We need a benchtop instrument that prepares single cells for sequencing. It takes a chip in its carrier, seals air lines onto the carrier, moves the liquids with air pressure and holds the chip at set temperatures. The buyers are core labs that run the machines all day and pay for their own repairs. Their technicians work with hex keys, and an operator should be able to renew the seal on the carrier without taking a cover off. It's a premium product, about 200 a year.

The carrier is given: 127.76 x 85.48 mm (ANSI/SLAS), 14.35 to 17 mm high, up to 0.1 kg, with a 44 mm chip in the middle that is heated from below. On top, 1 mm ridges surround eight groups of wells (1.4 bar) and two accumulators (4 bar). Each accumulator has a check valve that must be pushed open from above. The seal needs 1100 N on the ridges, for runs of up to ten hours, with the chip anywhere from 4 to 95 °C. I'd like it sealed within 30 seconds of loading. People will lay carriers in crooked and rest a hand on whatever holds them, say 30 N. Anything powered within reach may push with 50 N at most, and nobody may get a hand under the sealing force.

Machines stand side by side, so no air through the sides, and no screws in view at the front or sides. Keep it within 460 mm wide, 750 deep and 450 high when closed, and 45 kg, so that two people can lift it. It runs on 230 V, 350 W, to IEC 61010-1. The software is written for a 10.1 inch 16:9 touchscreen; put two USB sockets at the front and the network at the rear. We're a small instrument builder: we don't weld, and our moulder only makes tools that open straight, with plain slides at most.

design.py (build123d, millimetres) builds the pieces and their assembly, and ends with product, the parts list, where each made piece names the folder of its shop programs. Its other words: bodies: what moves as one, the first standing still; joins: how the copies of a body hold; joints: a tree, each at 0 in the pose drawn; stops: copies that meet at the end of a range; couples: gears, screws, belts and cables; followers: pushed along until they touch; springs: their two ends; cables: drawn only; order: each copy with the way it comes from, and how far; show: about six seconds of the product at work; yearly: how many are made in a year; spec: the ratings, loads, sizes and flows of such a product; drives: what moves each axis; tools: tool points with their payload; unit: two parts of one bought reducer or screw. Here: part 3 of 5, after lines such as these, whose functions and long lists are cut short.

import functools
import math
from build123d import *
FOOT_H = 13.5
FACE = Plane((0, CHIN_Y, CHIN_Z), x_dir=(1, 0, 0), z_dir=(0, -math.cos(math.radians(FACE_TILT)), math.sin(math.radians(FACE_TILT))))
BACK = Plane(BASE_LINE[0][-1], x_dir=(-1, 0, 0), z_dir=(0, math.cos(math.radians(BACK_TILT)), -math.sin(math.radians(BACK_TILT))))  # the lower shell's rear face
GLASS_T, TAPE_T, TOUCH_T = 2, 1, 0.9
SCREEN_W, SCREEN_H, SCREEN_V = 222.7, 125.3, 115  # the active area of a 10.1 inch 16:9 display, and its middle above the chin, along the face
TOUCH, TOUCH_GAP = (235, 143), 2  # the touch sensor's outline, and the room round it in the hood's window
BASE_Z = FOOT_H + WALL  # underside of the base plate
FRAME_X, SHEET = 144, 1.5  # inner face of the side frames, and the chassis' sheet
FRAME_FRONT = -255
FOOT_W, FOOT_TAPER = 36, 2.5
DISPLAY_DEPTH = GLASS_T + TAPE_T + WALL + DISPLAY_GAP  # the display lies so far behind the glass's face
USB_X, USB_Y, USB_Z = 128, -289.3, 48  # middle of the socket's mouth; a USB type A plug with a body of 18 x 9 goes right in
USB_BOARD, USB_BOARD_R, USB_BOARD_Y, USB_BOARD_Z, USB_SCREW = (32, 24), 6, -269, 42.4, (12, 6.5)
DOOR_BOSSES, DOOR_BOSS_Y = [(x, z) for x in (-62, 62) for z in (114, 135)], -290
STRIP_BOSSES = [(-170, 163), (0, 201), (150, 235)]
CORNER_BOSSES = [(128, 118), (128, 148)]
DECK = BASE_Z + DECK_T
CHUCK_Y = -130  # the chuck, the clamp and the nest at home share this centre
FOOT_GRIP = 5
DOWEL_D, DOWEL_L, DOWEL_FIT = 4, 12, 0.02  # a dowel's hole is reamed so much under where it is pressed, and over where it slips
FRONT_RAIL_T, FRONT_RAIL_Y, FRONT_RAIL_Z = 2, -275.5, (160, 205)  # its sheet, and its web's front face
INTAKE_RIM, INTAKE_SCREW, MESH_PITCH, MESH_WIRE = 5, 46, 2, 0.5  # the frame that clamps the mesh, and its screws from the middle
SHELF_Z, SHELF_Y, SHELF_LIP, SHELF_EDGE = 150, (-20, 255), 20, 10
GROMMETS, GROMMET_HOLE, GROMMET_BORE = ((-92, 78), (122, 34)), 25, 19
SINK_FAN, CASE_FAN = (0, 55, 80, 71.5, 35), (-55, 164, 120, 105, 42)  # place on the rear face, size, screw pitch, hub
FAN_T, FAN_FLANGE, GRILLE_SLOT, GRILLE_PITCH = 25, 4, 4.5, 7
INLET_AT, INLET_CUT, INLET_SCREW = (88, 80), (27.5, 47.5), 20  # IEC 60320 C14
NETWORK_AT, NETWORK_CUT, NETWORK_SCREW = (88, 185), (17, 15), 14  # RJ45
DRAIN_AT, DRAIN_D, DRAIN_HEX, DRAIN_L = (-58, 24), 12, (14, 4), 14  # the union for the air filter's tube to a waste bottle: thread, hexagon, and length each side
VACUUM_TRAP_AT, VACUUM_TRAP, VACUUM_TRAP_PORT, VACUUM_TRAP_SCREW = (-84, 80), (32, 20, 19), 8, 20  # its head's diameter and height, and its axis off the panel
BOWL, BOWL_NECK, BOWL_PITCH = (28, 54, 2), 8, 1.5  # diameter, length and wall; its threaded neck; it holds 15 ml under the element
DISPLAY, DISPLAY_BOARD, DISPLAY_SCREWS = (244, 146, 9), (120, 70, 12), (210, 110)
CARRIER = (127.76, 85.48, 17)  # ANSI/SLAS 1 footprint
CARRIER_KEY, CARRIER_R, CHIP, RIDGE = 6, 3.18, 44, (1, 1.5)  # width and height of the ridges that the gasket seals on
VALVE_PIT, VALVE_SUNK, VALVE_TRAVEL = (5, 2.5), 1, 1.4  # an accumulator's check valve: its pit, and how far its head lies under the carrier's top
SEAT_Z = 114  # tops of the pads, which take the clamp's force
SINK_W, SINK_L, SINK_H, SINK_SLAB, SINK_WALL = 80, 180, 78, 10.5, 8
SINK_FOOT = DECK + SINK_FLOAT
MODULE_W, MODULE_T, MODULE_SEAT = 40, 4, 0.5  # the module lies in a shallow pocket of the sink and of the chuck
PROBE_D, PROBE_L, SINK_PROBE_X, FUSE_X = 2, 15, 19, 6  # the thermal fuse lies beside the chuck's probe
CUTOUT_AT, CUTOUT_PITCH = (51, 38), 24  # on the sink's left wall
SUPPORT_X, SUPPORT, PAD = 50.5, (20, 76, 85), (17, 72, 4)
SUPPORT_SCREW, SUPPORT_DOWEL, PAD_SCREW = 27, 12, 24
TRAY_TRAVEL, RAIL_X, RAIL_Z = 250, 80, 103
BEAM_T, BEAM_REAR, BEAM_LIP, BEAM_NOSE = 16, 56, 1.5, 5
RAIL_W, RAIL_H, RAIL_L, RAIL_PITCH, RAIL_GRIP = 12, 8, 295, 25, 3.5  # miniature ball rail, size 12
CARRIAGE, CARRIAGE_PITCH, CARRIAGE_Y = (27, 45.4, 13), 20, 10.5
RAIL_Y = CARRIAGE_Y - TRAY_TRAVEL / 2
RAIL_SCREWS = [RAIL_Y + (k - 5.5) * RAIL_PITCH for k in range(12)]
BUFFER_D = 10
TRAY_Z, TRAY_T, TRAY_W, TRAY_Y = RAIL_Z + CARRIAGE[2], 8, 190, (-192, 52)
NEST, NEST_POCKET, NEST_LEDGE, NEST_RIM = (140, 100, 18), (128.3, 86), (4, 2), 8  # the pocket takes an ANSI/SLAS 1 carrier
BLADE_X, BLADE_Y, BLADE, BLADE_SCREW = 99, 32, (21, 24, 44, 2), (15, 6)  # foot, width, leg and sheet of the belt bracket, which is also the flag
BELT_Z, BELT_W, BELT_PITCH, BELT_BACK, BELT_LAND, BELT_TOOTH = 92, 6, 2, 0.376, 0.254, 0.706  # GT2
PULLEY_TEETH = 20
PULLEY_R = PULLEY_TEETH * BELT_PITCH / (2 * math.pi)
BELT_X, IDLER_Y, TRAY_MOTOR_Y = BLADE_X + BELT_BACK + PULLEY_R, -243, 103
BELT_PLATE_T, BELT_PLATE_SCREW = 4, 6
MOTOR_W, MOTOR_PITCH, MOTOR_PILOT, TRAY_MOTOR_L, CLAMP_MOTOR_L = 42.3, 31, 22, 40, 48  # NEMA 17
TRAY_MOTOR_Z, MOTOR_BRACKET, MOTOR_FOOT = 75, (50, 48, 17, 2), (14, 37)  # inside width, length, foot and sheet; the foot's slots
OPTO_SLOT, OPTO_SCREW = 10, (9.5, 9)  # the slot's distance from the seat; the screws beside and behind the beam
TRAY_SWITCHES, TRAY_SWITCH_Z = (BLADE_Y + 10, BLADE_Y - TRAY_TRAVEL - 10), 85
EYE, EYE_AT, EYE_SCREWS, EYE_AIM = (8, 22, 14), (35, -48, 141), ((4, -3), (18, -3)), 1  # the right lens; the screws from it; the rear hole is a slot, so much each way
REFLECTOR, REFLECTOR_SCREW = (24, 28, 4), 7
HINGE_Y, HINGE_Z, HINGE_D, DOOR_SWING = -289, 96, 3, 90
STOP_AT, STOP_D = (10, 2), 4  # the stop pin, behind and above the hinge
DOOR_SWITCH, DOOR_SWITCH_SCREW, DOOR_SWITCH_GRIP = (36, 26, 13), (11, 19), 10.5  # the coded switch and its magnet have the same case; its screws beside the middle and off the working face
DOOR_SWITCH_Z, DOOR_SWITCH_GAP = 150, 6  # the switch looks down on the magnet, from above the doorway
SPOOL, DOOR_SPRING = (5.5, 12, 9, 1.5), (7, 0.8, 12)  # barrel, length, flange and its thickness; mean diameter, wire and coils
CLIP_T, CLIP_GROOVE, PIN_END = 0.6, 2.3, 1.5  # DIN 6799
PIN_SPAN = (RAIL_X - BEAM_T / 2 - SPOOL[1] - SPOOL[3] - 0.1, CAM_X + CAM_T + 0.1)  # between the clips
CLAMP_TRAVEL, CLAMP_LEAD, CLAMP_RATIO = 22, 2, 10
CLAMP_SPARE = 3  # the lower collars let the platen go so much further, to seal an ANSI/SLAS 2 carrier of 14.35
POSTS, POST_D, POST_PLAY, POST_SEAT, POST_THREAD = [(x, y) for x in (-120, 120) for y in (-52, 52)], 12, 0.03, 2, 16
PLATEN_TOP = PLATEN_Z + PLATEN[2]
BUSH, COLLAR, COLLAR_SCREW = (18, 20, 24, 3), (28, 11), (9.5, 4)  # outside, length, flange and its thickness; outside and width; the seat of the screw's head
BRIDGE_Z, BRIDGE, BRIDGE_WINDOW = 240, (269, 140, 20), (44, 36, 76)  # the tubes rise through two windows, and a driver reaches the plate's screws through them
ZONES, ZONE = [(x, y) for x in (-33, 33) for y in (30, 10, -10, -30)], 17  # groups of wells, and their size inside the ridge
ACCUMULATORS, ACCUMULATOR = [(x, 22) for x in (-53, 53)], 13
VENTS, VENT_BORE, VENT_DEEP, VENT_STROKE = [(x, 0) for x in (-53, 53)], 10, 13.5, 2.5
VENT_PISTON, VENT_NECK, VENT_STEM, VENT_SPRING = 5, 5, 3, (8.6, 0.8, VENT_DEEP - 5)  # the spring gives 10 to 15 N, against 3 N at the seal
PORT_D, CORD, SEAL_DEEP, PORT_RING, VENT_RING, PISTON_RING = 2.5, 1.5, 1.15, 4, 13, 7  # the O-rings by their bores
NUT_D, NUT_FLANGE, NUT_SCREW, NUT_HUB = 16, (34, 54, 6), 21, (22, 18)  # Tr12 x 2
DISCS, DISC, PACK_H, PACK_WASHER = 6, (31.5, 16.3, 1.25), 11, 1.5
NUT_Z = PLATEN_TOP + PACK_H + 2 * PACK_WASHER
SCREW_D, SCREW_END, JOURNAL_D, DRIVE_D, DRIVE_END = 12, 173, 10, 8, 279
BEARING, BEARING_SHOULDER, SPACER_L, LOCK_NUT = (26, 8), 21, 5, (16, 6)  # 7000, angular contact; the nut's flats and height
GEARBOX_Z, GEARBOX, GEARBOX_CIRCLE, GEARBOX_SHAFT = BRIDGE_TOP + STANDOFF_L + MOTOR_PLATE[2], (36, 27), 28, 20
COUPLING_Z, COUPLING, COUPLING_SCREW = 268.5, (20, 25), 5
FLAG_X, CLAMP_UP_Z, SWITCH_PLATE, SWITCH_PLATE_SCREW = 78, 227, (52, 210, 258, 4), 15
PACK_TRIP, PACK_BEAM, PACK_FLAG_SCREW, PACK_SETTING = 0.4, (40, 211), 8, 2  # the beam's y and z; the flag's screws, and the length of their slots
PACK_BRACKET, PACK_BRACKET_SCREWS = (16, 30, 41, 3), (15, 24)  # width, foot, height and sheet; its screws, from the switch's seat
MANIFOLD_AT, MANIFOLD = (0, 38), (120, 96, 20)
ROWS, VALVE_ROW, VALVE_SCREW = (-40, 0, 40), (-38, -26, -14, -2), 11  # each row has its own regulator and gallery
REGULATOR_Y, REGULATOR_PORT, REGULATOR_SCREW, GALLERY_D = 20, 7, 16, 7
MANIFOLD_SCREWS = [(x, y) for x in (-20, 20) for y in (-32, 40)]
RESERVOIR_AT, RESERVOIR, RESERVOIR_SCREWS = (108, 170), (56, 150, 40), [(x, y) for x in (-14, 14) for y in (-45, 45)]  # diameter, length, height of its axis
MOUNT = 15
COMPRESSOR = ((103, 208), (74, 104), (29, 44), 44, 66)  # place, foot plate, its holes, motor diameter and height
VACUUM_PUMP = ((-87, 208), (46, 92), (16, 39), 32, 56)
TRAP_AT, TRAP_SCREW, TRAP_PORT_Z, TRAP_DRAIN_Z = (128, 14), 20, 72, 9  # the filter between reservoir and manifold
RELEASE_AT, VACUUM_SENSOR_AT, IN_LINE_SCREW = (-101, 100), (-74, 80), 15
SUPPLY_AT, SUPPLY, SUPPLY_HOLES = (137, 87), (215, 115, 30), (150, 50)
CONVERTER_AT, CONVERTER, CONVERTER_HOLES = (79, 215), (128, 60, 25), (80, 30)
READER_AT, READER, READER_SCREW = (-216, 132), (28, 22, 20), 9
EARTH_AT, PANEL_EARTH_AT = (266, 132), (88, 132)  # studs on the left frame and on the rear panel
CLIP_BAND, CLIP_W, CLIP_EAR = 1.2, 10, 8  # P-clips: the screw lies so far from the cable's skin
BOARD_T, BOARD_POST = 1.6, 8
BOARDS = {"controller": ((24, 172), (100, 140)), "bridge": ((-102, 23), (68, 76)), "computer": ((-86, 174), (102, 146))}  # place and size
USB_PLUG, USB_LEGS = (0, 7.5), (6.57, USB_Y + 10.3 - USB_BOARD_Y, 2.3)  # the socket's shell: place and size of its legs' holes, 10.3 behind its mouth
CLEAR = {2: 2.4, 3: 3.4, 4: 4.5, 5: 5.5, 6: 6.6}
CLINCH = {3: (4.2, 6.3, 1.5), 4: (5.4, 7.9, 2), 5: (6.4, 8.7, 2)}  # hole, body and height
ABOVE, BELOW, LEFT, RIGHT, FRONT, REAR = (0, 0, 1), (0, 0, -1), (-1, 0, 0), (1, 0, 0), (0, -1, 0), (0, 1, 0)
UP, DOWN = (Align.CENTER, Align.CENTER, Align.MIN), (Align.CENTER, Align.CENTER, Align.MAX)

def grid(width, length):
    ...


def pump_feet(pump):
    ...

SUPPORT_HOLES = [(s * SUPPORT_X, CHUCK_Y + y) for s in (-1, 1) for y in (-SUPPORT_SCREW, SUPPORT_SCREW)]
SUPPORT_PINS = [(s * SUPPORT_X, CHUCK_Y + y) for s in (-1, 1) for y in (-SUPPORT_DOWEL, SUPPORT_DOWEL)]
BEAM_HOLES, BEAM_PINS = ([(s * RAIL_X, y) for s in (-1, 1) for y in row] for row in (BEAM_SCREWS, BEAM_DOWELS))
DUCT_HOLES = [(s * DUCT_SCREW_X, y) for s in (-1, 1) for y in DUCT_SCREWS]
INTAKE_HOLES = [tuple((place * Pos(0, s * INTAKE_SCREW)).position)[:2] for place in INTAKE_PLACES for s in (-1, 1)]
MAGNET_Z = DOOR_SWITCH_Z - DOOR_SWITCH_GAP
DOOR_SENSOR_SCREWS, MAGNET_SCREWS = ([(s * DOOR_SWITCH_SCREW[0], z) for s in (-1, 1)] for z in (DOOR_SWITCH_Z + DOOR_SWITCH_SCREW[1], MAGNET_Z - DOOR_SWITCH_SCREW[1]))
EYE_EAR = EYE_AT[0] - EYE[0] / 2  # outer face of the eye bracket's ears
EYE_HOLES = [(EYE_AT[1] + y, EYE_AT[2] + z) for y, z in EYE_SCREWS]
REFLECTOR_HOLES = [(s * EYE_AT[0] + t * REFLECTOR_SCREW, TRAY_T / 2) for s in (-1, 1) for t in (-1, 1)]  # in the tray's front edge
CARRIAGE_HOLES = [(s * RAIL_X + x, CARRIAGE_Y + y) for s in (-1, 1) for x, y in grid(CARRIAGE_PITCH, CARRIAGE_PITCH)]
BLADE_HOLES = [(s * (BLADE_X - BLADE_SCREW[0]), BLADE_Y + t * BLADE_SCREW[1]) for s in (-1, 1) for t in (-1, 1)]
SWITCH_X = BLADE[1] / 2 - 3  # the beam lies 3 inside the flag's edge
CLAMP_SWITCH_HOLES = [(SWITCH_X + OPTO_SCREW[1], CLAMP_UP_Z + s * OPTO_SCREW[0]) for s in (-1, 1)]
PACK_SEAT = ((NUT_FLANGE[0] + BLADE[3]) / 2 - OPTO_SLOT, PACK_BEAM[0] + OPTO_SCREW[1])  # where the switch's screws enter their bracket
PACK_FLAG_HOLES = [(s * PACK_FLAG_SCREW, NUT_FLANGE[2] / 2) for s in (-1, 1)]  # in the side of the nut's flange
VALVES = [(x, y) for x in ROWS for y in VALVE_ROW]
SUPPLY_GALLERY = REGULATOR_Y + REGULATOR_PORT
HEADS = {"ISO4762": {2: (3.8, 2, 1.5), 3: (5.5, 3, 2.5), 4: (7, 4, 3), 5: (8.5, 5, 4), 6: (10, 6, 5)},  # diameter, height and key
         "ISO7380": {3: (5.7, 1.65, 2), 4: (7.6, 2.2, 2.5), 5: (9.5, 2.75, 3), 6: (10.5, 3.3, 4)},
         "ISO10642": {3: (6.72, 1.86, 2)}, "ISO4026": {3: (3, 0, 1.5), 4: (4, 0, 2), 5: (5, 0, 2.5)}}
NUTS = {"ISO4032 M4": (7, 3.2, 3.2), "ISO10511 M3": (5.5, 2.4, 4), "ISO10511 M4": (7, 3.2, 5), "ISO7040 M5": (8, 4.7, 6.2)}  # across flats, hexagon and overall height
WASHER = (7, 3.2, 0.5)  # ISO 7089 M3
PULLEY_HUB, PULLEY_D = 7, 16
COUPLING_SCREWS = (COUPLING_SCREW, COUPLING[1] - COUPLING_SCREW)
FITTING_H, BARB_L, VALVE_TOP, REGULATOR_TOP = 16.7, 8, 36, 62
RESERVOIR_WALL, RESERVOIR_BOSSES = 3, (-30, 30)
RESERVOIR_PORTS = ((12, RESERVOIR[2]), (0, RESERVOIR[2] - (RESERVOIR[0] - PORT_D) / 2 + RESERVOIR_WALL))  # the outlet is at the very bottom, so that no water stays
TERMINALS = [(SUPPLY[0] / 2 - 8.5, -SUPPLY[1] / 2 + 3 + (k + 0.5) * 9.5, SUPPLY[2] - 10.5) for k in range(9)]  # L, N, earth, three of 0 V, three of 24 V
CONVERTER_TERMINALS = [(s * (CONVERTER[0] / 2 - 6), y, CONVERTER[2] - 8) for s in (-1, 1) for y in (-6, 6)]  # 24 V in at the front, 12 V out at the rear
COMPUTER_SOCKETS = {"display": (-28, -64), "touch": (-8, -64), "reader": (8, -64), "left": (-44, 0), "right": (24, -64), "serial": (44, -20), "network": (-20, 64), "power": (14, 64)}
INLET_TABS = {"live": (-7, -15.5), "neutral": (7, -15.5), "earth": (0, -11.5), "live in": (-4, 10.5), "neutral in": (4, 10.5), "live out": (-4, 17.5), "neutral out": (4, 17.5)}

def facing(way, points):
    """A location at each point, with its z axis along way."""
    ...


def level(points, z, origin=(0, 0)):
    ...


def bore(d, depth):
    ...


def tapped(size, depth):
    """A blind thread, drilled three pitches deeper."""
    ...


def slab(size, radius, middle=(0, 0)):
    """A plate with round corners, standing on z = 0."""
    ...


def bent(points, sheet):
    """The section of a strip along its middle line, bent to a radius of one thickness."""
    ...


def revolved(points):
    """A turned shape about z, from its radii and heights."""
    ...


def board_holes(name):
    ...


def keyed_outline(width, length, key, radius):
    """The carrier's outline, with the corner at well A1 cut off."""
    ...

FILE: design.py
def make_switch_plate():
    width, low, high, sheet = SWITCH_PLATE
    with BuildPart() as plate:
        with BuildSketch():
            with Locations((0, (low + high) / 2)):
                RectangleRounded(width, high - low, 3)
            with Locations(*[(s * SWITCH_PLATE_SCREW, BRIDGE_Z + BRIDGE[2] / 2) for s in (-1, 1)]):
                Circle(CLEAR[4] / 2, mode=Mode.SUBTRACT)
            with Locations(*CLAMP_SWITCH_HOLES):
                Circle(3 / 2, mode=Mode.SUBTRACT)
        extrude(amount=sheet)
    return plate.part

def make_pack_flag():
    """Lies on the side of the nut's flange; its slots set the force at which its tongue's lower edge breaks the beam."""
    x, z, edge, tip = PACK_FLAG_SCREW + 6, NUT_FLANGE[2] / 2, PACK_BEAM[1] + PACK_TRIP - NUT_Z, PACK_BEAM[0] + 3
    with BuildPart() as flag:
        with BuildSketch() as outline:
            Polygon((-x, z - 6), (x, z - 6), (2 * x, edge), (tip, edge), (tip, edge + 8), (2 * x - 6, edge + 8), (x - 4, z + 6), (-x, z + 6), align=None)
            fillet(outline.vertices(), 1)
            with Locations(*PACK_FLAG_HOLES):
                SlotOverall(CLEAR[3] + PACK_SETTING, CLEAR[3], rotation=90, mode=Mode.SUBTRACT)
        extrude(amount=BLADE[3])
    return flag.part


def make_pack_bracket():
    width, foot, height, sheet = PACK_BRACKET
    with BuildPart() as bracket:
        extrude(Plane.XZ * bent([(-foot, sheet / 2), (-sheet / 2, sheet / 2), (-sheet / 2, height)], sheet), amount=width / 2, both=True)
        with Locations(*[(-x, 0, sheet) for x in PACK_BRACKET_SCREWS]):
            bore(CLEAR[3], sheet)
        with Locations(*facing(RIGHT, [(0, 0, PACK_BEAM[1] - PLATEN_TOP + s * OPTO_SCREW[0]) for s in (-1, 1)])):
            bore(3, sheet)
    return bracket.part


# ---------------------------------------------------------------- the manifold and the boards
def make_manifold():
    """A gallery across the back feeds the three regulators, and each of them a gallery under its four valves."""
    width, length, top = MANIFOLD
    with BuildPart() as block:
        Box(*MANIFOLD, align=UP)
        with Locations(*facing(FRONT, [(x, -length / 2, top / 2) for x in ROWS])):
            bore(8, 10)
            bore(GALLERY_D, length / 2 + REGULATOR_Y - REGULATOR_PORT + 2)
        for s in (-1, 1):
            with Locations(*facing((s, 0, 0), [(s * width / 2, SUPPLY_GALLERY, top / 2)])):
                bore(8, 10)
                bore(GALLERY_D, width / 2)
        with Locations(*level(VALVES, top)):
            bore(2, top / 2)
            with Locations((-VALVE_SCREW, 0), (VALVE_SCREW, 0)):
                tapped(2, 7)
        with Locations(*[(x, REGULATOR_Y, top) for x in ROWS]):
            with Locations((0, -REGULATOR_PORT), (0, REGULATOR_PORT)):
                bore(PORT_D, top / 2)
            with Locations((-REGULATOR_SCREW, 0), (REGULATOR_SCREW, 0)):
                tapped(3, 7)
        with Locations(*facing(BELOW, level(MANIFOLD_SCREWS, 0))):
            tapped(4, 8)
    return block.part


def bare_board(size, holes, corner=2):
    with BuildPart() as board:
        slab((*size, BOARD_T), corner)
        with Locations(*holes):
            Hole(3.2 / 2)
    return board.part


def make_controller_board():
    return bare_board(BOARDS["controller"][1], board_holes("controller"))


def make_bridge_board():
    return bare_board(BOARDS["bridge"][1], board_holes("bridge"))


def make_usb_board():
    with BuildPart() as board:
        add(bare_board(USB_BOARD, [(s * USB_SCREW[0], USB_SCREW[1]) for s in (-1, 1)], USB_BOARD_R))
        with Locations(*[(s * USB_LEGS[0], USB_LEGS[1]) for s in (-1, 1)]):
            Hole(USB_LEGS[2] / 2)
    return board.part


# ---------------------------------------------------------------- standard parts
def hexagon(across, height, mode=Mode.ADD):
    with BuildSketch() as section:
        RegularPolygon(across / 2, 6, major_radius=False)
    return extrude(section.sketch, amount=height, mode=mode)


def socket(key, top, depth):
    with BuildSketch(Plane.XY.offset(top)) as section:
        RegularPolygon(key / 2, 6, major_radius=False)
    extrude(section.sketch, amount=-depth, mode=Mode.SUBTRACT)


@functools.cache
def standard(name):
    """A standard part, by its name."""
    kind, size = name.split()
    d, length, *_ = [float(v) for v in size.lstrip("M").split("x")] + [0]
    with BuildPart() as part:
        if kind in HEADS:
            head, high, key = HEADS[kind][d]
            shank = [(0, -length), (0.38 * d, -length), (d / 2, 0.12 * d - length)]
            crown = {"ISO4762": [(d / 2, 0), (head / 2, 0), (head / 2, 0.9 * high), (0.46 * head, high), (0, high)],
                     "ISO7380": [(d / 2, 0), (head / 2, 0), (head / 2, 0.15 * high), (0.42 * head, 0.6 * high), (0.3 * head, high), (0, high)],
                     "ISO10642": [(d / 2, -high), (head / 2, 0), (0, 0)], "ISO4026": [(d / 2, 0), (0, 0)]}[kind]
            revolved(shank + crown)
            socket(key, crown[-1][1], 0.45 * d)
        elif name in NUTS:
            across, flats, high = NUTS[name]
            hexagon(across, flats)
            Cylinder(0.46 * across, high, align=UP)
            Hole(d / 2)
        elif kind == "CLINCH":
            hole, body, high = CLINCH[d]
            revolved([(d / 2, -0.9), (hole / 2, -0.9), (hole / 2, 0), (body / 2, 0), (body / 2, high), (d / 2, high)])
        elif kind == "INSERT":
            Cylinder((d + 1) / 2, length, align=DOWN)
            Hole(d / 2)
        elif kind == "STANDOFF":
            Cylinder(CLINCH[d][0] / 2, length, align=UP)
            Hole(d / 2)
        elif kind in ("ISO2338", "STUD"):
            Cylinder(d / 2, length, align=UP)
            chamfer(part.edges().filter_by(GeomType.CIRCLE).sort_by(Axis.Z)[0 if kind == "ISO2338" else 1:], 0.1 * d)
        elif kind == "ISO7089":
            Cylinder(WASHER[0] / 2, WASHER[2], align=UP)
            Hole(WASHER[1] / 2)
        elif kind == "ORING":
            Torus((d + length) / 2, length / 2)
        elif kind == "DIN6799":
            Cylinder(3, CLIP_T, align=UP)
            Hole(d / 2)
            Box(6, 0.84 * d, CLIP_T, align=(Align.MIN, Align.CENTER, Align.MIN), mode=Mode.SUBTRACT)
    return part.part


@functools.cache
def ring(outside, inside, height):
    with BuildPart() as part:
        Cylinder(outside / 2, height, align=UP)
        Hole(inside / 2)
    return part.part


@functools.cache
def make_standoff(size, length):
    with BuildPart() as standoff:
        hexagon(HEADS["ISO4762"][size][0], length)
        Cylinder(size / 2, 2 * size, align=DOWN)
        with Locations((0, 0, length)):
            bore(size, 2 * size)
    return standoff.part


@functools.cache
def make_shoulder_screw(d, length, thread, head, high):
    with BuildPart() as screw:
        revolved([(0, -thread), ((d - 1) / 2, -thread), ((d - 1) / 2, 0), (d / 2 - 0.01, 0), (d / 2 - 0.01, length), (head / 2, length), (head / 2, length + high), (0, length + high)])
        socket(d / 2, length + high, high / 2)
    return screw.part


# ---------------------------------------------------------------- bought units: the axes
def make_foot():
    with BuildPart() as foot:
        with BuildSketch(Plane.XY.offset(FOOT_H)):
            RectangleRounded(FOOT_W, FOOT_W, 6)
        extrude(amount=-FOOT_H, taper=math.degrees(math.atan2(FOOT_TAPER, FOOT_H)))
        Hole(CLEAR[6] / 2)
        Hole(6.5, FOOT_H - FOOT_GRIP)
    return foot.part


def rail_section(play):
    w, waist = RAIL_W / 2 + play, RAIL_W / 2 - 1 + play
    half = [(w, -play), (w, 3.6), (waist, 4.6), (waist, 5.4), (w, 6.4), (w, RAIL_H + play)]
    with BuildSketch(Plane.XZ) as section:
        Polygon(*half, *[(-x, z) for x, z in half[::-1]], align=None)
    return section.sketch


def make_rail():
    with BuildPart() as rail:
        extrude(rail_section(0), amount=RAIL_L / 2, both=True)
        with Locations(*[(0, y - RAIL_Y, RAIL_H) for y in RAIL_SCREWS]):
            CounterBoreHole(3.5 / 2, 6 / 2, RAIL_H - RAIL_GRIP)
    return rail.part


def make_carriage():
    width, length, top = CARRIAGE
    with BuildPart() as carriage:
        with Locations((0, 0, 3)):
            Box(width, length - 13, top - 3, align=UP)
            Box(width - 0.8, length, top - 3.5, align=UP)
        extrude(rail_section(0.05), amount=length, both=True, mode=Mode.SUBTRACT)
        with Locations(*level(grid(CARRIAGE_PITCH, CARRIAGE_PITCH), top)):
            bore(3, 3.5)
    return carriage.part


def make_buffer():
    with BuildPart() as buffer:
        Cylinder(BUFFER_D / 2, BUFFER_D, align=UP)
        Cylinder(3 / 2, 6, align=DOWN)
    return buffer.part


def motor_socket(length):
    return MOTOR_W / 2 + 5, 0, 5 - length


def motor_case(length):
    """A NEMA 17 case under z = 0, with the room for its rotor and its socket at +x."""
    Box(MOTOR_W, MOTOR_W, length, align=DOWN)
    with Locations(*facing(ABOVE, level(grid(MOTOR_W, MOTOR_W), 0))), Locations(Rot(0, 0, 45)):
        Box(6.4, 6.4, length, align=DOWN, mode=Mode.SUBTRACT)
    with Locations((MOTOR_W / 2, 0, 5 - length)):
        Box(10, 16, 7)
    with Locations((0, 0, -8)):
        bore(26.2, length - 16)


def make_tray_motor():
    with BuildPart() as motor:
        motor_case(TRAY_MOTOR_L)
        Cylinder(MOTOR_PILOT / 2, 2, align=UP)
        with Locations((0, 0, 2)):
            bore(5.1, TRAY_MOTOR_L - 1)
        with Locations(*grid(MOTOR_PITCH, MOTOR_PITCH)):
            bore(3, 4.5)
    return motor.part


def motor_rotor(length, shaft):
    revolved([(0, 3.2 - length), (2.5, 3.2 - length), (2.5, 8.2 - length), (13, 8.2 - length), (13, -8.2), (2.5, -8.2), (2.5, shaft), (0, shaft)])


def make_tray_rotor():
    with BuildPart() as rotor:
        motor_rotor(TRAY_MOTOR_L, 24)
        with Locations((4.5, 0, 24)):
            Box(5, 5, 20, align=DOWN, mode=Mode.SUBTRACT)
    return rotor.part


def toothed_wheel(z):
    """Twenty GT2 teeth between two flanges, from z up."""
    with BuildSketch(Plane.XY.offset(z + 1)) as teeth:
        Circle(PULLEY_R - BELT_LAND)
        with PolarLocations(PULLEY_R - BELT_LAND, PULLEY_TEETH, 180 / PULLEY_TEETH):
            Polygon((0.3, 0.7), (-0.75, 0.45), (-0.75, -0.45), (0.3, -0.7), align=None, mode=Mode.SUBTRACT)
    extrude(teeth.sketch, amount=BELT_W + 1)
    with Locations((0, 0, z), (0, 0, z + BELT_W + 2)):
        Cylinder(PULLEY_D / 2, 1, align=UP)


def make_pulley():
    with BuildPart() as pulley:
        Cylinder(PULLEY_D / 2, PULLEY_HUB, align=UP)
        toothed_wheel(PULLEY_HUB)
        Hole(5 / 2)
        for way in (RIGHT, REAR):
            with Locations(*facing(way, [Vector(way) * PULLEY_D / 2 + (0, 0, PULLEY_HUB / 2)])):
                bore(3, PULLEY_D / 2)
    return pulley.part


def make_idler_wheel():
    with BuildPart() as wheel:
        toothed_wheel(0.5)
        Hole(8.1 / 2)
    return wheel.part


def make_belt():
    span, land = TRAY_MOTOR_Y - IDLER_Y, PULLEY_R - BELT_LAND

    def inside(s, depth):
        lap, s = divmod(s, span + math.pi * PULLEY_R)
        turn = max(s - span, 0) / PULLEY_R
        x, y = (land - depth) * math.cos(turn), min(s, span) - span / 2 + (land - depth) * math.sin(turn)
        return (-x, -y) if lap else (x, y)

    tooth = ((-0.62, 0), (-0.35, BELT_TOOTH), (0.35, BELT_TOOTH), (0.62, 0))
    teeth = Wire.make_polygon([inside((k + 0.5) * BELT_PITCH + u, depth) for k in range(2 * span // BELT_PITCH + PULLEY_TEETH) for u, depth in tooth])
    with BuildSketch() as back:
        SlotCenterToCenter(span, 2 * (PULLEY_R + BELT_BACK), rotation=90)
    with BuildPart() as belt:
        extrude(Face(back.wire(), [teeth]), amount=BELT_W, dir=ABOVE, clean=False)
    return belt.part


def make_belt_plate():
    with BuildPart() as plate:
        Box(BLADE[1], 2 * BELT_PLATE_SCREW + 7, BELT_PLATE_T, align=UP)
        Box(BLADE[1], BELT_W + 0.4, BELT_BACK + BELT_LAND + BELT_TOOTH, align=UP, mode=Mode.SUBTRACT)
        with Locations((0, -BELT_PLATE_SCREW), (0, BELT_PLATE_SCREW)):
            Hole(CLEAR[3] / 2)
    return plate.part


def make_opto_switch():
    """The beam crosses the slot at x = y = 0; the slot opens toward +y."""
    with BuildPart() as switch:
        with Locations((0, -OPTO_SCREW[1])):
            Box(2 * OPTO_SCREW[0] + 6, 8, 3.3, align=UP)
            with Locations((-OPTO_SCREW[0], 0), (OPTO_SCREW[0], 0)):
                Hole(CLEAR[3] / 2)
        with Locations((0, -6, OPTO_SLOT)):
            Box(7, 22, 13.4)
        with Locations((0, -19, OPTO_SLOT)):
            Box(6, 6, 10)
        with Locations((0, 1, OPTO_SLOT)):
            Box(7, 10, 5, mode=Mode.SUBTRACT)
    return switch.part


def make_door_switch():
    """The case of the coded switch and of its magnet; the working face is at y = 0."""
    width, length, height = DOOR_SWITCH
    with BuildPart() as case:
        slab(DOOR_SWITCH, 1.5, (0, length / 2))
        with Locations(*[(s * DOOR_SWITCH_SCREW[0], DOOR_SWITCH_SCREW[1], height) for s in (-1, 1)]):
            CounterBoreHole(CLEAR[4] / 2, 8.4 / 2, height - DOOR_SWITCH_GRIP)
    return case.part


def make_carrier_eye():
    """Its lens is at the origin, and looks toward -y."""
    with BuildPart() as eye:
        with BuildSketch(Plane.YZ):
            with Locations((EYE[1] / 2, 0)):
                RectangleRounded(*EYE[1:], 1)
            with Locations(EYE_SCREWS[0]):
                Circle(3.2 / 2, mode=Mode.SUBTRACT)
            with Locations(EYE_SCREWS[1]):
                SlotCenterToCenter(2 * EYE_AIM, 3.2, rotation=90, mode=Mode.SUBTRACT)
        extrude(amount=EYE[0] / 2, both=True)
        with Locations(*facing(FRONT, [(0, 0, 0)])):
            Cylinder(2.5, 0.5, align=UP)
    return eye.part


def make_reflector():
    with BuildPart() as reflector:
        slab(REFLECTOR, 2, (0, REFLECTOR[1] / 2))
        with Locations((-REFLECTOR_SCREW, TRAY_T / 2), (REFLECTOR_SCREW, TRAY_T / 2)):
            Hole(3.2 / 2)
    return reflector.part


def make_bush():
    outside, length, rim, rim_t = BUSH
    with BuildPart() as bush:
        revolved([(POST_D / 2, rim_t - length), (outside / 2 - 0.4, rim_t - length), (outside / 2, rim_t - length + 0.4), (outside / 2, 0), (rim / 2, 0), (rim / 2, rim_t), (POST_D / 2, rim_t)])
    return bush.part


def make_collar():
    with BuildPart() as collar:
        add(ring(COLLAR[0], POST_D, COLLAR[1]))
        Box(COLLAR[0], 1.5, COLLAR[1], align=(Align.MIN, Align.CENTER, Align.MIN), mode=Mode.SUBTRACT)
        with Locations(*facing(REAR, [(*COLLAR_SCREW, COLLAR[1] / 2)])):
            Cylinder(7.4 / 2, COLLAR[0], align=UP, mode=Mode.SUBTRACT)
            bore(CLEAR[4], COLLAR_SCREW[1])
            bore(4, COLLAR[0])
    return collar.part


def make_lock_nut():
    across, high = LOCK_NUT
    with BuildPart() as nut:
        hexagon(across, high)
        Hole(JOURNAL_D / 2)
        with Locations(*facing(REAR, [(0, across / 2, high / 2)])):
            bore(3, across / 2)
    return nut.part


def make_disc_spring():
    """As it sits in the preloaded pack."""
    outside, inside, sheet = DISC
    high = PACK_H / DISCS
    with BuildPart() as disc:
        revolved([(outside / 2, 0), (outside / 2, sheet), (inside / 2, high), (inside / 2, high - sheet)])
    return disc.part


def make_lead_nut():
    with BuildPart() as nut:
        slab(NUT_FLANGE, 10)
        Cylinder(NUT_HUB[0] / 2, NUT_FLANGE[2] + NUT_HUB[1], align=UP)
        Cylinder(NUT_D / 2 - 0.02, NUT_Z - PLATEN_TOP + 8, align=DOWN)
        Hole(SCREW_D / 2)
        with Locations((0, -NUT_SCREW), (0, NUT_SCREW)):
            Hole(6.1 / 2)
        with Locations(*facing(RIGHT, [(NUT_FLANGE[0] / 2, y, z) for y, z in PACK_FLAG_HOLES])):
            bore(3, 7)
    return nut.part


def make_lead_screw():
    """Its collar lies under z = 0; above are the journal, the lock nut's thread and the drive end with its flat."""
    low, journal, top = SCREW_END - BRIDGE_Z, 2 * BEARING[1] + SPACER_L + 7, DRIVE_END - BRIDGE_Z
    with BuildPart() as screw:
        revolved([(0, low), (SCREW_D / 2 - 1, low), (SCREW_D / 2, low + 1), (SCREW_D / 2, -4), (7, -4), (7, 0), (JOURNAL_D / 2, 0), (JOURNAL_D / 2, journal),
                  (DRIVE_D / 2, journal), (DRIVE_D / 2, top - 0.5), (DRIVE_D / 2 - 0.5, top), (0, top)])
        with Locations((DRIVE_D - 1, 0, top)):
            Box(DRIVE_D, DRIVE_D, 10, align=DOWN, mode=Mode.SUBTRACT)
    return screw.part


def make_coupling():
    with BuildPart() as coupling:
        add(ring(COUPLING[0], DRIVE_D, COUPLING[1]))
        with Locations(*facing(RIGHT, [(COUPLING[0] / 2, 0, z) for z in COUPLING_SCREWS])):
            bore(4, COUPLING[0] / 2)
    return coupling.part


def make_gear_case():
    with BuildPart() as case:
        Cylinder(GEARBOX[0] / 2, GEARBOX[1], align=UP)
        Cylinder(MOTOR_PILOT / 2 - 0.02, 2, align=DOWN)
        Hole(DRIVE_D / 2 + 0.05)
        with Locations((0, 0, GEARBOX[1])):
            bore(30.2, GEARBOX[1] - 8)
        with Locations(Rot(180, 0, 0)), PolarLocations(GEARBOX_CIRCLE / 2, 4, 45):
            bore(3, 5)
    return case.part


def make_gear_output():
    """The output shaft with the planet carrier."""
    with BuildPart() as output:
        revolved([(0, -GEARBOX_SHAFT), (DRIVE_D / 2, -GEARBOX_SHAFT), (DRIVE_D / 2, 8.2), (15, 8.2), (15, GEARBOX[1] - 1), (3, GEARBOX[1] - 1), (3, 14), (0, 14)])
        with Locations((DRIVE_D - 1, 0, -GEARBOX_SHAFT)):
            Box(DRIVE_D, DRIVE_D, 15, align=UP, mode=Mode.SUBTRACT)
    return output.part


def make_clamp_motor():
    with BuildPart() as motor:
        motor_case(CLAMP_MOTOR_L)
        bore(5.1, CLAMP_MOTOR_L - 3)
    return motor.part


def make_clamp_rotor():
    with BuildPart() as rotor:
        motor_rotor(CLAMP_MOTOR_L, 12)
    return rotor.part


def make_carrier():
    """The consumable: banks of wells and two accumulators, each inside a ridge, and the chip in the middle."""
    top = CARRIER[2] - RIDGE[1]
    with BuildPart() as carrier:
        extrude(keyed_outline(*CARRIER[:2], CARRIER_KEY, CARRIER_R), amount=top)
        with BuildSketch(Plane.XY.offset(top)):
            for points, side in ((ZONES, ZONE), (ACCUMULATORS, ACCUMULATOR)):
                with Locations(*points):
                    RectangleRounded(side + 2 * RIDGE[0], side + 2 * RIDGE[0], 2 + RIDGE[0])
                    RectangleRounded(side, side, 2, mode=Mode.SUBTRACT)
        extrude(amount=RIDGE[1])
        with Locations((0, 0, top)):
            Box(CHIP, CHIP, top - 6, align=DOWN, mode=Mode.SUBTRACT)
            with Locations(*ZONES), GridLocations(7, 7, 2, 2):
                bore(5, top - 5)
            with Locations(*ACCUMULATORS):
                bore(ACCUMULATOR - 2, top - 3)
            with Locations(*VENTS):
                bore(*VALVE_PIT)
                bore(VENT_STEM + 0.1, 2 * VALVE_PIT[1])
        with Locations(*level(VENTS, top - 2 * VALVE_PIT[1])):
            bore(VALVE_PIT[0], 1 + VALVE_TRAVEL)
    return carrier.part


def make_carrier_valve():
    """The poppet of an accumulator's check valve, under the carrier's top at z = 0."""
    r, collar, seat_z = VENT_STEM / 2, VALVE_PIT[0] / 2 - 0.2, -2 * VALVE_PIT[1]
    with BuildPart() as poppet:
        revolved([(0, -VALVE_SUNK), (r, -VALVE_SUNK), (r, seat_z), (collar, seat_z), (collar, seat_z - 1), (0, seat_z - 1)])
    return poppet.part


# ---------------------------------------------------------------- bought units: air


@functools.cache
def make_fitting(size, across):
    """A straight push-in fitting for 4 mm tube."""
    with BuildPart() as fitting:
        hexagon(across, 4)
        revolved([(1.25, 1 - size), (size / 2, 1 - size), (size / 2, 0), (4.9, 0), (4.9, 14.5), (4, 14.5), (4, FITTING_H), (1.25, FITTING_H)])
        Hole(1.25)
        with Locations((0, 0, FITTING_H)):
            bore(4.2, 13)
    return fitting.part


def make_drain_union():
    """A push-in bulkhead union; its hexagon lies on z = 0."""
    with BuildPart() as union:
        hexagon(*DRAIN_HEX)
        Cylinder(DRAIN_D / 2, DRAIN_L, align=DOWN)
        Cylinder(4.9, DRAIN_L, align=UP)
        Hole(PORT_D / 2)
        with Locations(*facing(ABOVE, [(0, 0, DRAIN_L)]), *facing(BELOW, [(0, 0, -DRAIN_L)])):
            bore(4.2, 12)
    return union.part


def make_drain_nut():
    with BuildPart() as nut:
        hexagon(*DRAIN_HEX)
        Hole(DRAIN_D / 2)
    return nut.part


def make_barb():
    with BuildPart() as barb:
        hexagon(4.5, 2)
        revolved([(0, -3), (1.5, -3), (1.5, 0), (1.25, 0), (1.25, 5), (1.55, 5), (1.1, BARB_L), (0, BARB_L)])
        Hole(0.6)
    return barb.part


def make_plug():
    with BuildPart() as plug:
        Cylinder(6, 3, align=UP)
        Cylinder(4, 8, align=DOWN)
        socket(4, 3, 4)
    return plug.part


def push_in(point, way):
    """A push-in port for 4 mm tube that is part of a unit; it ends at point."""
    with Locations(*facing(way, [point])):
        Cylinder(4.5, 10, align=DOWN)
        bore(4.2, 9)


def make_valve():
    with BuildPart() as valve:
        Box(2 * VALVE_SCREW + 6, 10, 6, align=UP)
        Box(16, 10, VALVE_TOP - 8, align=UP)
        push_in((-3.2, 0, VALVE_TOP), ABOVE)
        with Locations((5.2, 0, VALVE_TOP - 8)):
            Box(5, 7, 6, align=UP)
        with Locations((-VALVE_SCREW, 0), (VALVE_SCREW, 0)):
            Hole(2.2 / 2)
        Hole(1, 5)
    return valve.part


def make_regulator():
    with BuildPart() as regulator:
        slab((2 * REGULATOR_SCREW + 7, 28, 6), 2)
        slab((25, 28, REGULATOR_TOP - 6), 2)
        Box(8, 14, REGULATOR_TOP, align=UP)
        with Locations((-REGULATOR_SCREW, 0), (REGULATOR_SCREW, 0)):
            Hole(CLEAR[3] / 2)
        with Locations((0, -REGULATOR_PORT), (0, REGULATOR_PORT)):
            Hole(PORT_D / 2, 5)
    return regulator.part


def make_reservoir():
    d, length, axis = RESERVOIR
    with BuildPart() as tank:
        with Locations(*facing(REAR, [(0, 0, axis)])):
            Cylinder(d / 2, length)
        fillet(tank.edges().filter_by(GeomType.CIRCLE), 10)
        with Locations(*{(0, y) for _, y in RESERVOIR_SCREWS}):
            Box(40, 12, axis - 10, align=UP)
        with Locations(*[(0, y, axis) for y in RESERVOIR_BOSSES]):
            Cylinder(8, d / 2 + 4, align=UP)
        with Locations(*facing(REAR, [(0, 0, axis)])):
            Cylinder(d / 2 - RESERVOIR_WALL, length - 16, mode=Mode.SUBTRACT)
        for x, z in RESERVOIR_PORTS:
            with Locations(*facing(FRONT, [(x, -length / 2, z)])):
                Cylinder(4.5, 7, align=DOWN)
            push_in((x, -length / 2 - 9, z), FRONT)
            with Locations(*facing(FRONT, [(x, -length / 2, z + 0.1)])):
                bore(PORT_D, 9)
        with Locations(*[(0, y, axis + d / 2 + 4) for y in RESERVOIR_BOSSES]):
            bore(8, 10)
        with Locations(*facing(BELOW, level(RESERVOIR_SCREWS, 0))):
            bore(4, 7.5)
    return tank.part


def screw_in(size, d, length):
    """The body of a small unit that screws into a port."""
    with BuildPart() as unit:
        hexagon(d, 5)
        Cylinder(d / 2 - 0.5, length, align=UP)
        Cylinder(size / 2, size - 1, align=DOWN)
        Hole(1, size)
    return unit.part


def pump_ports(pump):
    """Where air enters and leaves the head, on its top."""
    return [(s * pump[3] / 4, -pump[1][1] / 4 + 4, pump[4]) for s in (-1, 1)]


def make_pump(pump):
    """A diaphragm pump on its foot plate: motor, crank case and head."""
    _, plate, feet, motor, height = pump
    reach = feet[1] - 6
    with BuildPart() as unit:
        slab((*plate, 3), 5)
        with Locations(*facing(REAR, [(0, 0, 3 + motor / 2)])):
            Cylinder(motor / 2, 2 * reach)
        head = (0, pump_ports(pump)[0][1])
        with Locations(head):
            Box(motor + 2, motor - 6, height - 12, align=UP)
        slab((motor + 4, motor - 4, height), 4, head)
        with Locations((0, reach, 3 + motor / 2)):
            Box(10, 10, 7)
        with Locations(*grid(2 * feet[0], 2 * feet[1])):
            Hole(CLEAR[4] / 2)
        with Locations(*pump_ports(pump)):
            bore(5, 6)
    return unit.part


def make_mount():
    with BuildPart() as mount:
        Cylinder(MOUNT / 2, MOUNT, align=UP)
        Cylinder(2, 7, align=DOWN)
        with Locations((0, 0, MOUNT)):
            bore(4, 6)
    return mount.part


def make_trap():
    """A filter and separator with its bowl, on a foot; the ports face along y, and that of the float drain toward -x."""
    with BuildPart() as trap:
        Box(14, 2 * TRAP_SCREW + 10, 2, align=UP)
        Cylinder(11, TRAP_PORT_Z, align=UP)
        with Locations((0, 0, TRAP_PORT_Z)):
            Box(24, 18, 20)
        for s in (-1, 1):
            push_in((0, s * 15, TRAP_PORT_Z), (0, s, 0))
            with Locations((0, s * TRAP_SCREW, 2)):
                bore(CLEAR[4], 2)
        push_in((-15, 0, TRAP_DRAIN_Z), LEFT)
        with Locations((0, 0, TRAP_PORT_Z - 14)):
            bore(18, TRAP_PORT_Z - 20)
    return trap.part


def make_vacuum_trap():
    """The head, with its ports at the back. The inlet, at +x, opens into the bowl; the outlet, at -x, draws from inside the element."""
    d, high, axis = VACUUM_TRAP
    with BuildPart() as head:
        slab((2 * VACUUM_TRAP_SCREW + 10, high, 8), 3)
        Box(d - 4, high, axis, align=UP)
        with Locations(*facing(FRONT, [(0, -high / 2, axis)])):
            Cylinder(d / 2, high, align=DOWN)
            bore(BOWL[0], BOWL_NECK)
        with Locations(*facing(FRONT, [(0, BOWL_NECK - high / 2, axis)])):
            Cylinder(5, BOWL_NECK + 10, align=UP)
        with Locations(*facing(FRONT, [(0, -high / 2 - 8, axis)])):
            bore(6, high + 4)
        for s in (-1, 1):
            push_in((s * VACUUM_TRAP_PORT, 0, -10), BELOW)
            with Locations(*facing(BELOW, [(s * VACUUM_TRAP_SCREW, 0, 0)])):
                bore(4, 7.5)
        with Locations(*facing(FRONT, [(VACUUM_TRAP_PORT, BOWL_NECK - high / 2, axis)])):
            bore(PORT_D, 7)
        for x, inside in ((VACUUM_TRAP_PORT, VACUUM_TRAP_PORT), (-VACUUM_TRAP_PORT, 0)):
            passage = Vector(inside - x, 4, axis)
            with Locations(*facing(-passage, [(x, 0, -1.5)])):
                bore(PORT_D, passage.length + 1.5)
    return head.part


def make_trap_bowl():
    """Its neck screws into the head. The O-ring is left out"""
    d, length, wall = BOWL
    with BuildPart() as bowl:
        Cylinder(d / 2, length, align=DOWN)
        fillet(bowl.edges().sort_by(Axis.Z)[0], 5)
        offset(amount=-wall, openings=bowl.faces().sort_by(Axis.Z)[-1])
    return bowl.part


def make_in_line(ports):
    """A small valve or sensor with push-in ports and a socket on its top."""
    with BuildPart() as unit:
        Box(14, 2 * IN_LINE_SCREW + 8, 3, align=UP)
        Box(14, 22, 16, align=UP)
        for y in ports:
            push_in((-2, y, 24), ABOVE)
        with Locations((5, 0, 16)):
            Box(4, 8, 5, align=UP)
        with Locations((0, -IN_LINE_SCREW), (0, IN_LINE_SCREW)):
            Hole(CLEAR[3] / 2)
    return unit.part


# ---------------------------------------------------------------- bought units: electrics
def make_module():
    with BuildPart() as module:
        Box(MODULE_W, MODULE_W, MODULE_T, align=UP)
        with Locations(*facing(REAR, [(s * (MODULE_W / 2 - 2), MODULE_W / 2, MODULE_T / 2) for s in (-1, 1)])):
            Cylinder(1, 8, align=UP)
    return module.part


def make_probe():
    with BuildPart() as probe:
        Cylinder(PROBE_D / 2, PROBE_L, align=DOWN)
        Cylinder(PROBE_D / 2, 3, align=UP)
    return probe.part


def make_cutout():
    with BuildPart() as cutout:
        with BuildSketch():
            SlotCenterToCenter(CUTOUT_PITCH, 8)
            Circle(10)
        extrude(amount=0.8)
        Cylinder(7.5, 11, align=UP)
        with Locations((0, -6, 11), (0, 6, 11)):
            Box(6.3, 0.8, 9, align=UP)
        with Locations((-CUTOUT_PITCH / 2, 0), (CUTOUT_PITCH / 2, 0)):
            Hole(CLEAR[3] / 2)
    return cutout.part


def make_supply():
    length, width, height = SUPPLY
    with BuildPart() as supply:
        Box(length, width, 1.5, align=UP)
        with Locations((-8.5, 0)):
            Box(length - 17, width, height, align=UP)
        with Locations(TERMINALS[4][:2]):
            Box(17, 87, height - 13, align=UP)
            with GridLocations(1, 9.5, 1, 10):
                Box(17, 1.5, height - 5, align=UP)
        with Locations(*TERMINALS):
            Cylinder(3.3, 2.5, align=DOWN)
        with BuildSketch(Plane.XY.offset(height)):
            with Locations((26, 0)), GridLocations(10, 1, 11, 1):
                SlotOverall(90, 4, rotation=90)
            with Locations((38 - length / 2, 0)):
                for r in (30, 23, 16):
                    Circle(r)
                    Circle(r - 4, mode=Mode.SUBTRACT)
        extrude(amount=-1, mode=Mode.SUBTRACT)
        with Locations(*facing(BELOW, level(grid(*SUPPLY_HOLES), 0))):
            bore(4, 4)
    return supply.part


def make_converter():
    length, width, height = CONVERTER
    with BuildPart() as converter:
        Box(length, width, 1.5, align=UP)
        Box(length - 24, width, height, align=UP)
        Box(length, 26, height - 10, align=UP)
        with Locations(*CONVERTER_TERMINALS):
            Cylinder(3.3, 2, align=DOWN)
        with Locations(*facing(BELOW, level(grid(*CONVERTER_HOLES), 0))):
            bore(3, 5.5)
    return converter.part


def make_computer():
    with BuildPart() as computer:
        add(bare_board(BOARDS["computer"][1], board_holes("computer")))
        with Locations((0, 10, BOARD_T)):
            Box(64, 70, 5, align=UP)
            with GridLocations(6, 1, 11, 1):
                Box(1.6, 70, 22, align=UP)
        with Locations((0, -42, BOARD_T)):  # the storage drive
            Box(51, 26, 5, align=UP)
        with Locations(*level(COMPUTER_SOCKETS.values(), BOARD_T)):
            Box(10, 10, 8, align=UP)
    return computer.part


def make_reader():
    with BuildPart() as reader:
        slab(READER, 2)
        with Locations((0, 0, READER[2])):
            Box(READER[0] - 8, READER[1] - 10, 1, align=DOWN, mode=Mode.SUBTRACT)
        with Locations(*facing(BELOW, [(s * READER_SCREW, 0, 0) for s in (-1, 1)])):
            bore(3, 5.5)
    return reader.part


def make_touch_panel():
    """Its margin lies behind the tape; a pad of optical adhesive reaches through the tape's opening, and bonds it to the glass."""
    with BuildPart() as panel:
        with BuildSketch():
            RectangleRounded(SCREEN_W + 0.5, SCREEN_H + 0.5, 1)
        extrude(amount=-TAPE_T)
        with BuildSketch(Plane.XY.offset(-TAPE_T)):
            RectangleRounded(*TOUCH, 1)
        extrude(amount=-TOUCH_T)
    return panel.part


def make_display():
    with BuildPart() as display:
        Box(*DISPLAY, align=DOWN)
        with Locations((0, 0, -DISPLAY[2])):
            Box(*DISPLAY_BOARD, align=DOWN)  # covers the video and touch controllers
        with Locations(*facing(BELOW, level(grid(*DISPLAY_SCREWS), -DISPLAY[2]))):
            bore(3, 5.5)
    return display.part


def make_fan(fan):
    size, pitch, hub = fan[2:]
    with BuildPart() as frame:
        with BuildSketch(Plane.XY, Plane.XY.offset(FAN_T - FAN_FLANGE)):
            RectangleRounded(size, size, 4)
        extrude(amount=FAN_FLANGE)
        Cylinder(size / 2 - 0.2, FAN_T, align=UP)
        Hole(size / 2 - 2)
        Cylinder(hub / 2, 3, align=UP)
        with PolarLocations(0, 2):
            Box(size - 3, 4, 3, align=UP)
        Box(4, size - 3, 3, align=UP)
        with Locations(*grid(pitch, pitch)):
            Hole(4.3 / 2)
    return frame.part


def make_impeller(fan):
    size, _, hub = fan[2:]
    with BuildPart() as rotor:
        with PolarLocations(size / 4, 7), Locations(Location((0, 0, 14), (45, 0, 0))):
            Box(size / 2, 26, 1.2)
        Cylinder(size / 2 - 3, FAN_T, align=UP, mode=Mode.INTERSECT)
        with Locations((0, 0, 3)):
            Cylinder(hub / 2, FAN_T - 3.5, align=UP)
    return rotor.part

def make_inlet():
    with BuildPart() as inlet:
        with BuildSketch():
            RectangleRounded(31, 51.5, 2)
            SlotCenterToCenter(2 * INLET_SCREW, 10)
        extrude(amount=3)
        with BuildSketch():
            RectangleRounded(INLET_CUT[0] - 0.4, INLET_CUT[1] - 0.4, 2)
        extrude(amount=-24)
        with BuildSketch(Plane.XY.offset(3)), Locations((0, -13.5)):
            Polygon((-12.3, -8.3), (12.3, -8.3), (12.3, 3.3), (7.3, 8.3), (-7.3, 8.3), (-12.3, 3.3), align=None)
        extrude(amount=-16.5, mode=Mode.SUBTRACT)
        with Locations(*level(list(INLET_TABS.values())[:3], -14)):
            Box(2, 4, 15, align=UP)
        with Locations(*level(INLET_TABS.values(), -24)):
            Box(0.8, 4.8, 8, align=DOWN)
        with Locations((0, 0.3, 3)):  # the fuse drawer
            Box(23, 7, 1, align=UP)
        with Locations(Location((0, 14, 3), (0, 9, 0))):  # the rocker
            Box(17.6, 12.6, 5)
        with Locations((-INLET_SCREW, 0, 3), (INLET_SCREW, 0, 3)):
            CounterSinkHole(CLEAR[3] / 2, 6.72 / 2, counter_sink_angle=90)
    return inlet.part


def make_network_socket():
    with BuildPart() as coupler:
        Box(2 * NETWORK_SCREW + 8, 20, 6, align=DOWN)
        Box(18, 18, 28, align=DOWN)
        Box(11.9, 8.4, 14, align=DOWN, mode=Mode.SUBTRACT)
        with Locations((-NETWORK_SCREW, 0), (NETWORK_SCREW, 0)):
            bore(3, 6)
    return coupler.part


def make_usb_socket():
    """USB type A; its mouth is at y = 0."""
    with BuildPart() as shell:
        with Locations((0, 7)):
            Box(13.1, 14, 5.7)
        with Locations((0, 11, BOARD_T + USB_BOARD_Z - USB_Z)):
            Box(13.1, 6, 2, align=UP)
        with Locations((0, 4.5)):
            Box(12.5, 9, 5.1, mode=Mode.SUBTRACT)
        with Locations((0, 5, 1.1)):
            Box(11.1, 9, 1.8)
    return shell.part


def make_ring_terminal():
    with BuildPart() as terminal:
        Cylinder(4.25, 0.8, align=UP)
        with Locations((7, 0)):
            Box(8, 4, 0.8, align=UP)
        with Locations(*facing(RIGHT, [(8, 0, 2.45)])):
            Cylinder(2.4, 10.5, align=UP)
        Hole(4.3 / 2)
    return terminal.part


@functools.cache
def make_clip(d):
    """A P-clip as it is screwed shut; the cables run along y."""
    r, screw = d / 2 + CLIP_BAND, d / 2 + CLIP_EAR
    with BuildPart() as clip:
        with BuildSketch(Plane.XZ):
            Rectangle(screw + CLIP_W / 2, 2 * CLIP_BAND, align=Align.MIN)
            with Locations((0, r)):
                Circle(r)
                Circle(d / 2, mode=Mode.SUBTRACT)
        extrude(amount=CLIP_W / 2, both=True)
        fillet(clip.edges().filter_by(Axis.Z).group_by(Axis.X)[-1], 0.4 * CLIP_W)
        with Locations((screw, 0)):
            Hole(4.4 / 2)
    return clip.part


def make_grommet():
    r, hole, lip = GROMMET_BORE / 2, GROMMET_HOLE / 2, GROMMET_HOLE / 2 + 3
    with BuildPart() as grommet:
        revolved([(r, 2), (lip, 2), (lip, 0), (hole, 0), (hole, -SHEET), (lip, -SHEET), (lip, -SHEET - 2), (r, -SHEET - 2)])
    return grommet.part


# ---------------------------------------------------------------- where everything sits
CENTRE = Pos(0, CHUCK_Y)
SIDES = (1, -1)  # right, then left
MANIFOLD_PLACE, MANIFOLD_TOP = Pos(*MANIFOLD_AT, SHELF_Z), SHELF_Z + MANIFOLD[2]
RESERVOIR_PLACE = Pos(*RESERVOIR_AT, SHELF_Z)
RESERVOIR_TOP = RESERVOIR[2] + RESERVOIR[0] / 2 + 4
PUMP_Z, INTAKE_Z = DECK + MOUNT, BASE_Z - 2 * MESH_WIRE
PANEL = BACK.offset(SHEET).location
DISPLAY_PLACE = FACE.location * Pos(0, SCREEN_V, -DISPLAY_DEPTH)
SUPPLY_PLACE = Plane.YZ.offset(-FRAME_X).location * Pos(*SUPPLY_AT)
CONVERTER_PLACE = Plane.YZ.offset(-FRAME_X).location * Pos(*CONVERTER_AT)
EARTH_PLACE = Plane.YZ.offset(-FRAME_X - SHEET).location * Pos(*EARTH_AT)
VACUUM_TRAP_PLACE = PANEL * Pos(*VACUUM_TRAP_AT)
PANEL_EARTH_PLACE = PANEL * Pos(*PANEL_EARTH_AT) * Rot(0, 180, 0)
CLAMP_MOTOR_PLACE = CENTRE * Pos(0, 0, GEARBOX_Z + GEARBOX[1]) * Rot(180, 0, 90)
TRAY_MOTOR_PLACE = Pos(BELT_X, TRAY_MOTOR_Y, TRAY_MOTOR_Z)
TRAY_MOTOR_CASE = TRAY_MOTOR_PLACE * Rot(0, 0, 180)  # its socket looks inward
INLET_FITTING = MANIFOLD_PLACE * Plane((MANIFOLD[0] / 2, SUPPLY_GALLERY, MANIFOLD[2] / 2), z_dir=RIGHT).location
CUTOUT_PLACE = Plane((-SINK_W / 2, CHUCK_Y + CUTOUT_AT[0], SINK_FOOT + CUTOUT_AT[1]), x_dir=ABOVE, z_dir=LEFT).location
DOOR_SENSOR_PLACE = Plane((0, FRONT_RAIL_Y, DOOR_SWITCH_Z), x_dir=RIGHT, z_dir=FRONT).location
MAGNET_PLACE = Plane((0, DOOR_BOSS_Y + SHEET, MAGNET_Z), x_dir=RIGHT, z_dir=REAR).location
PACK_FLAG_PLACE = Plane.YZ.offset(NUT_FLANGE[0] / 2).location * Pos(CHUCK_Y, NUT_Z)
CARRIER_Z = TRAY_Z + NEST_LEDGE[1]
BELT_PLATE_PLACE = Plane.YZ.offset(BLADE_X).location * Pos(BLADE_Y, BELT_Z)
FAN_PLACES = [BACK.location * Pos(*fan[:2]) * Rot(0, 180, 0) for fan in (SINK_FAN, CASE_FAN)]
OPTO_PLACES = ([Plane((-RAIL_X - BEAM_T / 2, y, TRAY_SWITCH_Z), x_dir=FRONT, z_dir=LEFT).location for y in TRAY_SWITCHES]
               + [Plane((FLAG_X + SWITCH_X, CHUCK_Y + BRIDGE[1] / 2, CLAMP_UP_Z), x_dir=ABOVE, z_dir=FRONT).location,
                  Plane((PACK_SEAT[0], CHUCK_Y + PACK_BEAM[0], PACK_BEAM[1]), x_dir=ABOVE, z_dir=RIGHT).location])
COLLARS = [Pos(x, CHUCK_Y + y, z) * Rot(0, 0, 180 * (y < 0)) for z in (PLATEN_TOP + BUSH[3] - BUSH[1] - CLAMP_TRAVEL - CLAMP_SPARE - COLLAR[1], PLATEN_TOP + BUSH[3]) for x, y in POSTS if x * y < 0]
TRIM_POINTS = [([(s * (FRAME_X + SHEET), y, z) for y, z in STRIP_BOSSES], (s, 0, 0)) for s in SIDES] + [([(s * x, FRAME_FRONT, z) for x, z in CORNER_BOSSES], FRONT) for s in SIDES]
TRIM_PLACES = [place for points, way in TRIM_POINTS for place in facing(way, points)]  # on the frames' outside, toward the trim
USB_POSTS = [(s * USB_X + x, USB_BOARD_Y + USB_SCREW[1]) for s in SIDES for x in (-USB_SCREW[0], USB_SCREW[0])]
BOARD_POSTS = [(x + at[0], y + at[1]) for name, (at, _) in BOARDS.items() for x, y in board_holes(name)]
PUMP_FEET = pump_feet(COMPRESSOR) + pump_feet(VACUUM_PUMP)
DOOR_SPRING_X, DOOR_SPRING_L = RAIL_X - BEAM_T / 2 - 0.8, (DOOR_SPRING[2] + 1) * DOOR_SPRING[1]
DOOR_SPRINGS = [Plane.YZ.offset(x).location * Pos(HINGE_Y, HINGE_Z) for x in (DOOR_SPRING_X - DOOR_SPRING_L, -DOOR_SPRING_X)]
LOCK_NUT_PLACE = CENTRE * Pos(0, 0, BRIDGE_Z + 2 * BEARING[1] + SPACER_L)
PLUG_SEATS = [MANIFOLD_PLACE * p for p in facing(FRONT, [(x, -MANIFOLD[1] / 2, MANIFOLD[2] / 2) for x in ROWS]) + facing(LEFT, [(-MANIFOLD[0] / 2, SUPPLY_GALLERY, MANIFOLD[2] / 2)])]
LUG_T, EARTH_STACK = 0.8, SHEET + 0.8 + NUTS["ISO4032 M4"][2]  # the inlet's earth lies first on its stud, under a nut of its own
FLIP = Rot(180, 0, 0)


def above(points, z, origin=(0, 0)):
    return facing(ABOVE, level(points, z, origin))


def below(points, z, origin=(0, 0)):
    return facing(BELOW, level(points, z, origin))


def outward(x, points, way=1):
    """Places on both sides at (y, z) points, looking out (1) or in (-1)."""
    return [place for s in SIDES for place in facing((s * way, 0, 0), [(s * x, y, z) for y, z in points])]


def on(places, points, z):
    return [place * Pos(x, y, z) for place in places for x, y in points]


def pair(half):
    return [(-half, 0), (half, 0)]


MIDDLE = (0, CHUCK_Y)
STANDARD = {  # name: the standard part and its places
    "Locating pin": ("ISO2338 4x12", above(SUPPORT_PINS + BEAM_PINS, DECK - DOWEL_L / 2 - 0.5)),
    "Intake screw": ("ISO7380 M3x8", below(INTAKE_HOLES, INTAKE_Z - SHEET)),
    "Cut-out screw": ("ISO7380 M3x6", on([CUTOUT_PLACE], pair(CUTOUT_PITCH / 2), 0.8)),
    "Support screw": ("ISO7380 M5x16", below(SUPPORT_HOLES, BASE_Z)),
    "Pad screw": ("ISO10642 M3x10", above(grid(2 * SUPPORT_X, 2 * PAD_SCREW), SEAT_Z - 0.24, MIDDLE)),
    "Duct screw": ("ISO7380 M4x8", above(DUCT_HOLES, DECK + SHEET)),
    "Beam screw": ("ISO7380 M5x16", below(BEAM_HOLES, BASE_Z)),
    "Stop pin": ("ISO2338 4x40", outward(PIN_SPAN[0] - 0.4, [(HINGE_Y + STOP_AT[0], HINGE_Z + STOP_AT[1])])),
    "Rail screw": ("ISO4762 M3x10", above([(s * RAIL_X, y) for s in SIDES for y in RAIL_SCREWS], RAIL_Z + RAIL_GRIP)),
    "Tray switch screw": ("ISO4762 M3x8", on(OPTO_PLACES[:2], [(x, -OPTO_SCREW[1]) for x, _ in pair(OPTO_SCREW[0])], 3.3)),
    "Door sensor nut": ("CLINCH M4", facing(REAR, [(x, FRONT_RAIL_Y + FRONT_RAIL_T, z) for x, z in DOOR_SENSOR_SCREWS])),
    "Door sensor screw": ("ISO7380 M4x16", facing(FRONT, [(x, FRONT_RAIL_Y - DOOR_SWITCH_GRIP, z) for x, z in DOOR_SENSOR_SCREWS])),
    "Magnet nut": ("CLINCH M4", facing(FRONT, [(x, DOOR_BOSS_Y, z) for x, z in MAGNET_SCREWS])),
    "Magnet screw": ("ISO7380 M4x16", facing(REAR, [(x, DOOR_BOSS_Y + SHEET + DOOR_SWITCH_GRIP, z) for x, z in MAGNET_SCREWS])),
    "Eye nut": ("CLINCH M3", outward(EYE_EAR - SHEET, EYE_HOLES, -1)),
    "Eye screw": ("ISO7380 M3x12", outward(EYE_EAR + EYE[0], EYE_HOLES)),
    "Eye bracket screw": ("ISO7380 M4x10", below(MANIFOLD_SCREWS[::2], SHELF_Z - 2 * SHEET, MANIFOLD_AT)),
    "Reflector screw": ("ISO7380 M3x10", facing(FRONT, [(x, TRAY_Y[0] - REFLECTOR[2], TRAY_Z + z) for x, z in REFLECTOR_HOLES])),
    "Carriage screw": ("ISO4762 M3x8", above(CARRIAGE_HOLES, TRAY_Z + TRAY_T - 3)),
    "Blade screw": ("ISO4762 M3x8", above(BLADE_HOLES, TRAY_Z + TRAY_T + BLADE[3])),
    "Belt plate screw": ("ISO4762 M3x12", on([BELT_PLATE_PLACE], [(0, -BELT_PLATE_SCREW), (0, BELT_PLATE_SCREW)], BELT_PLATE_T)),
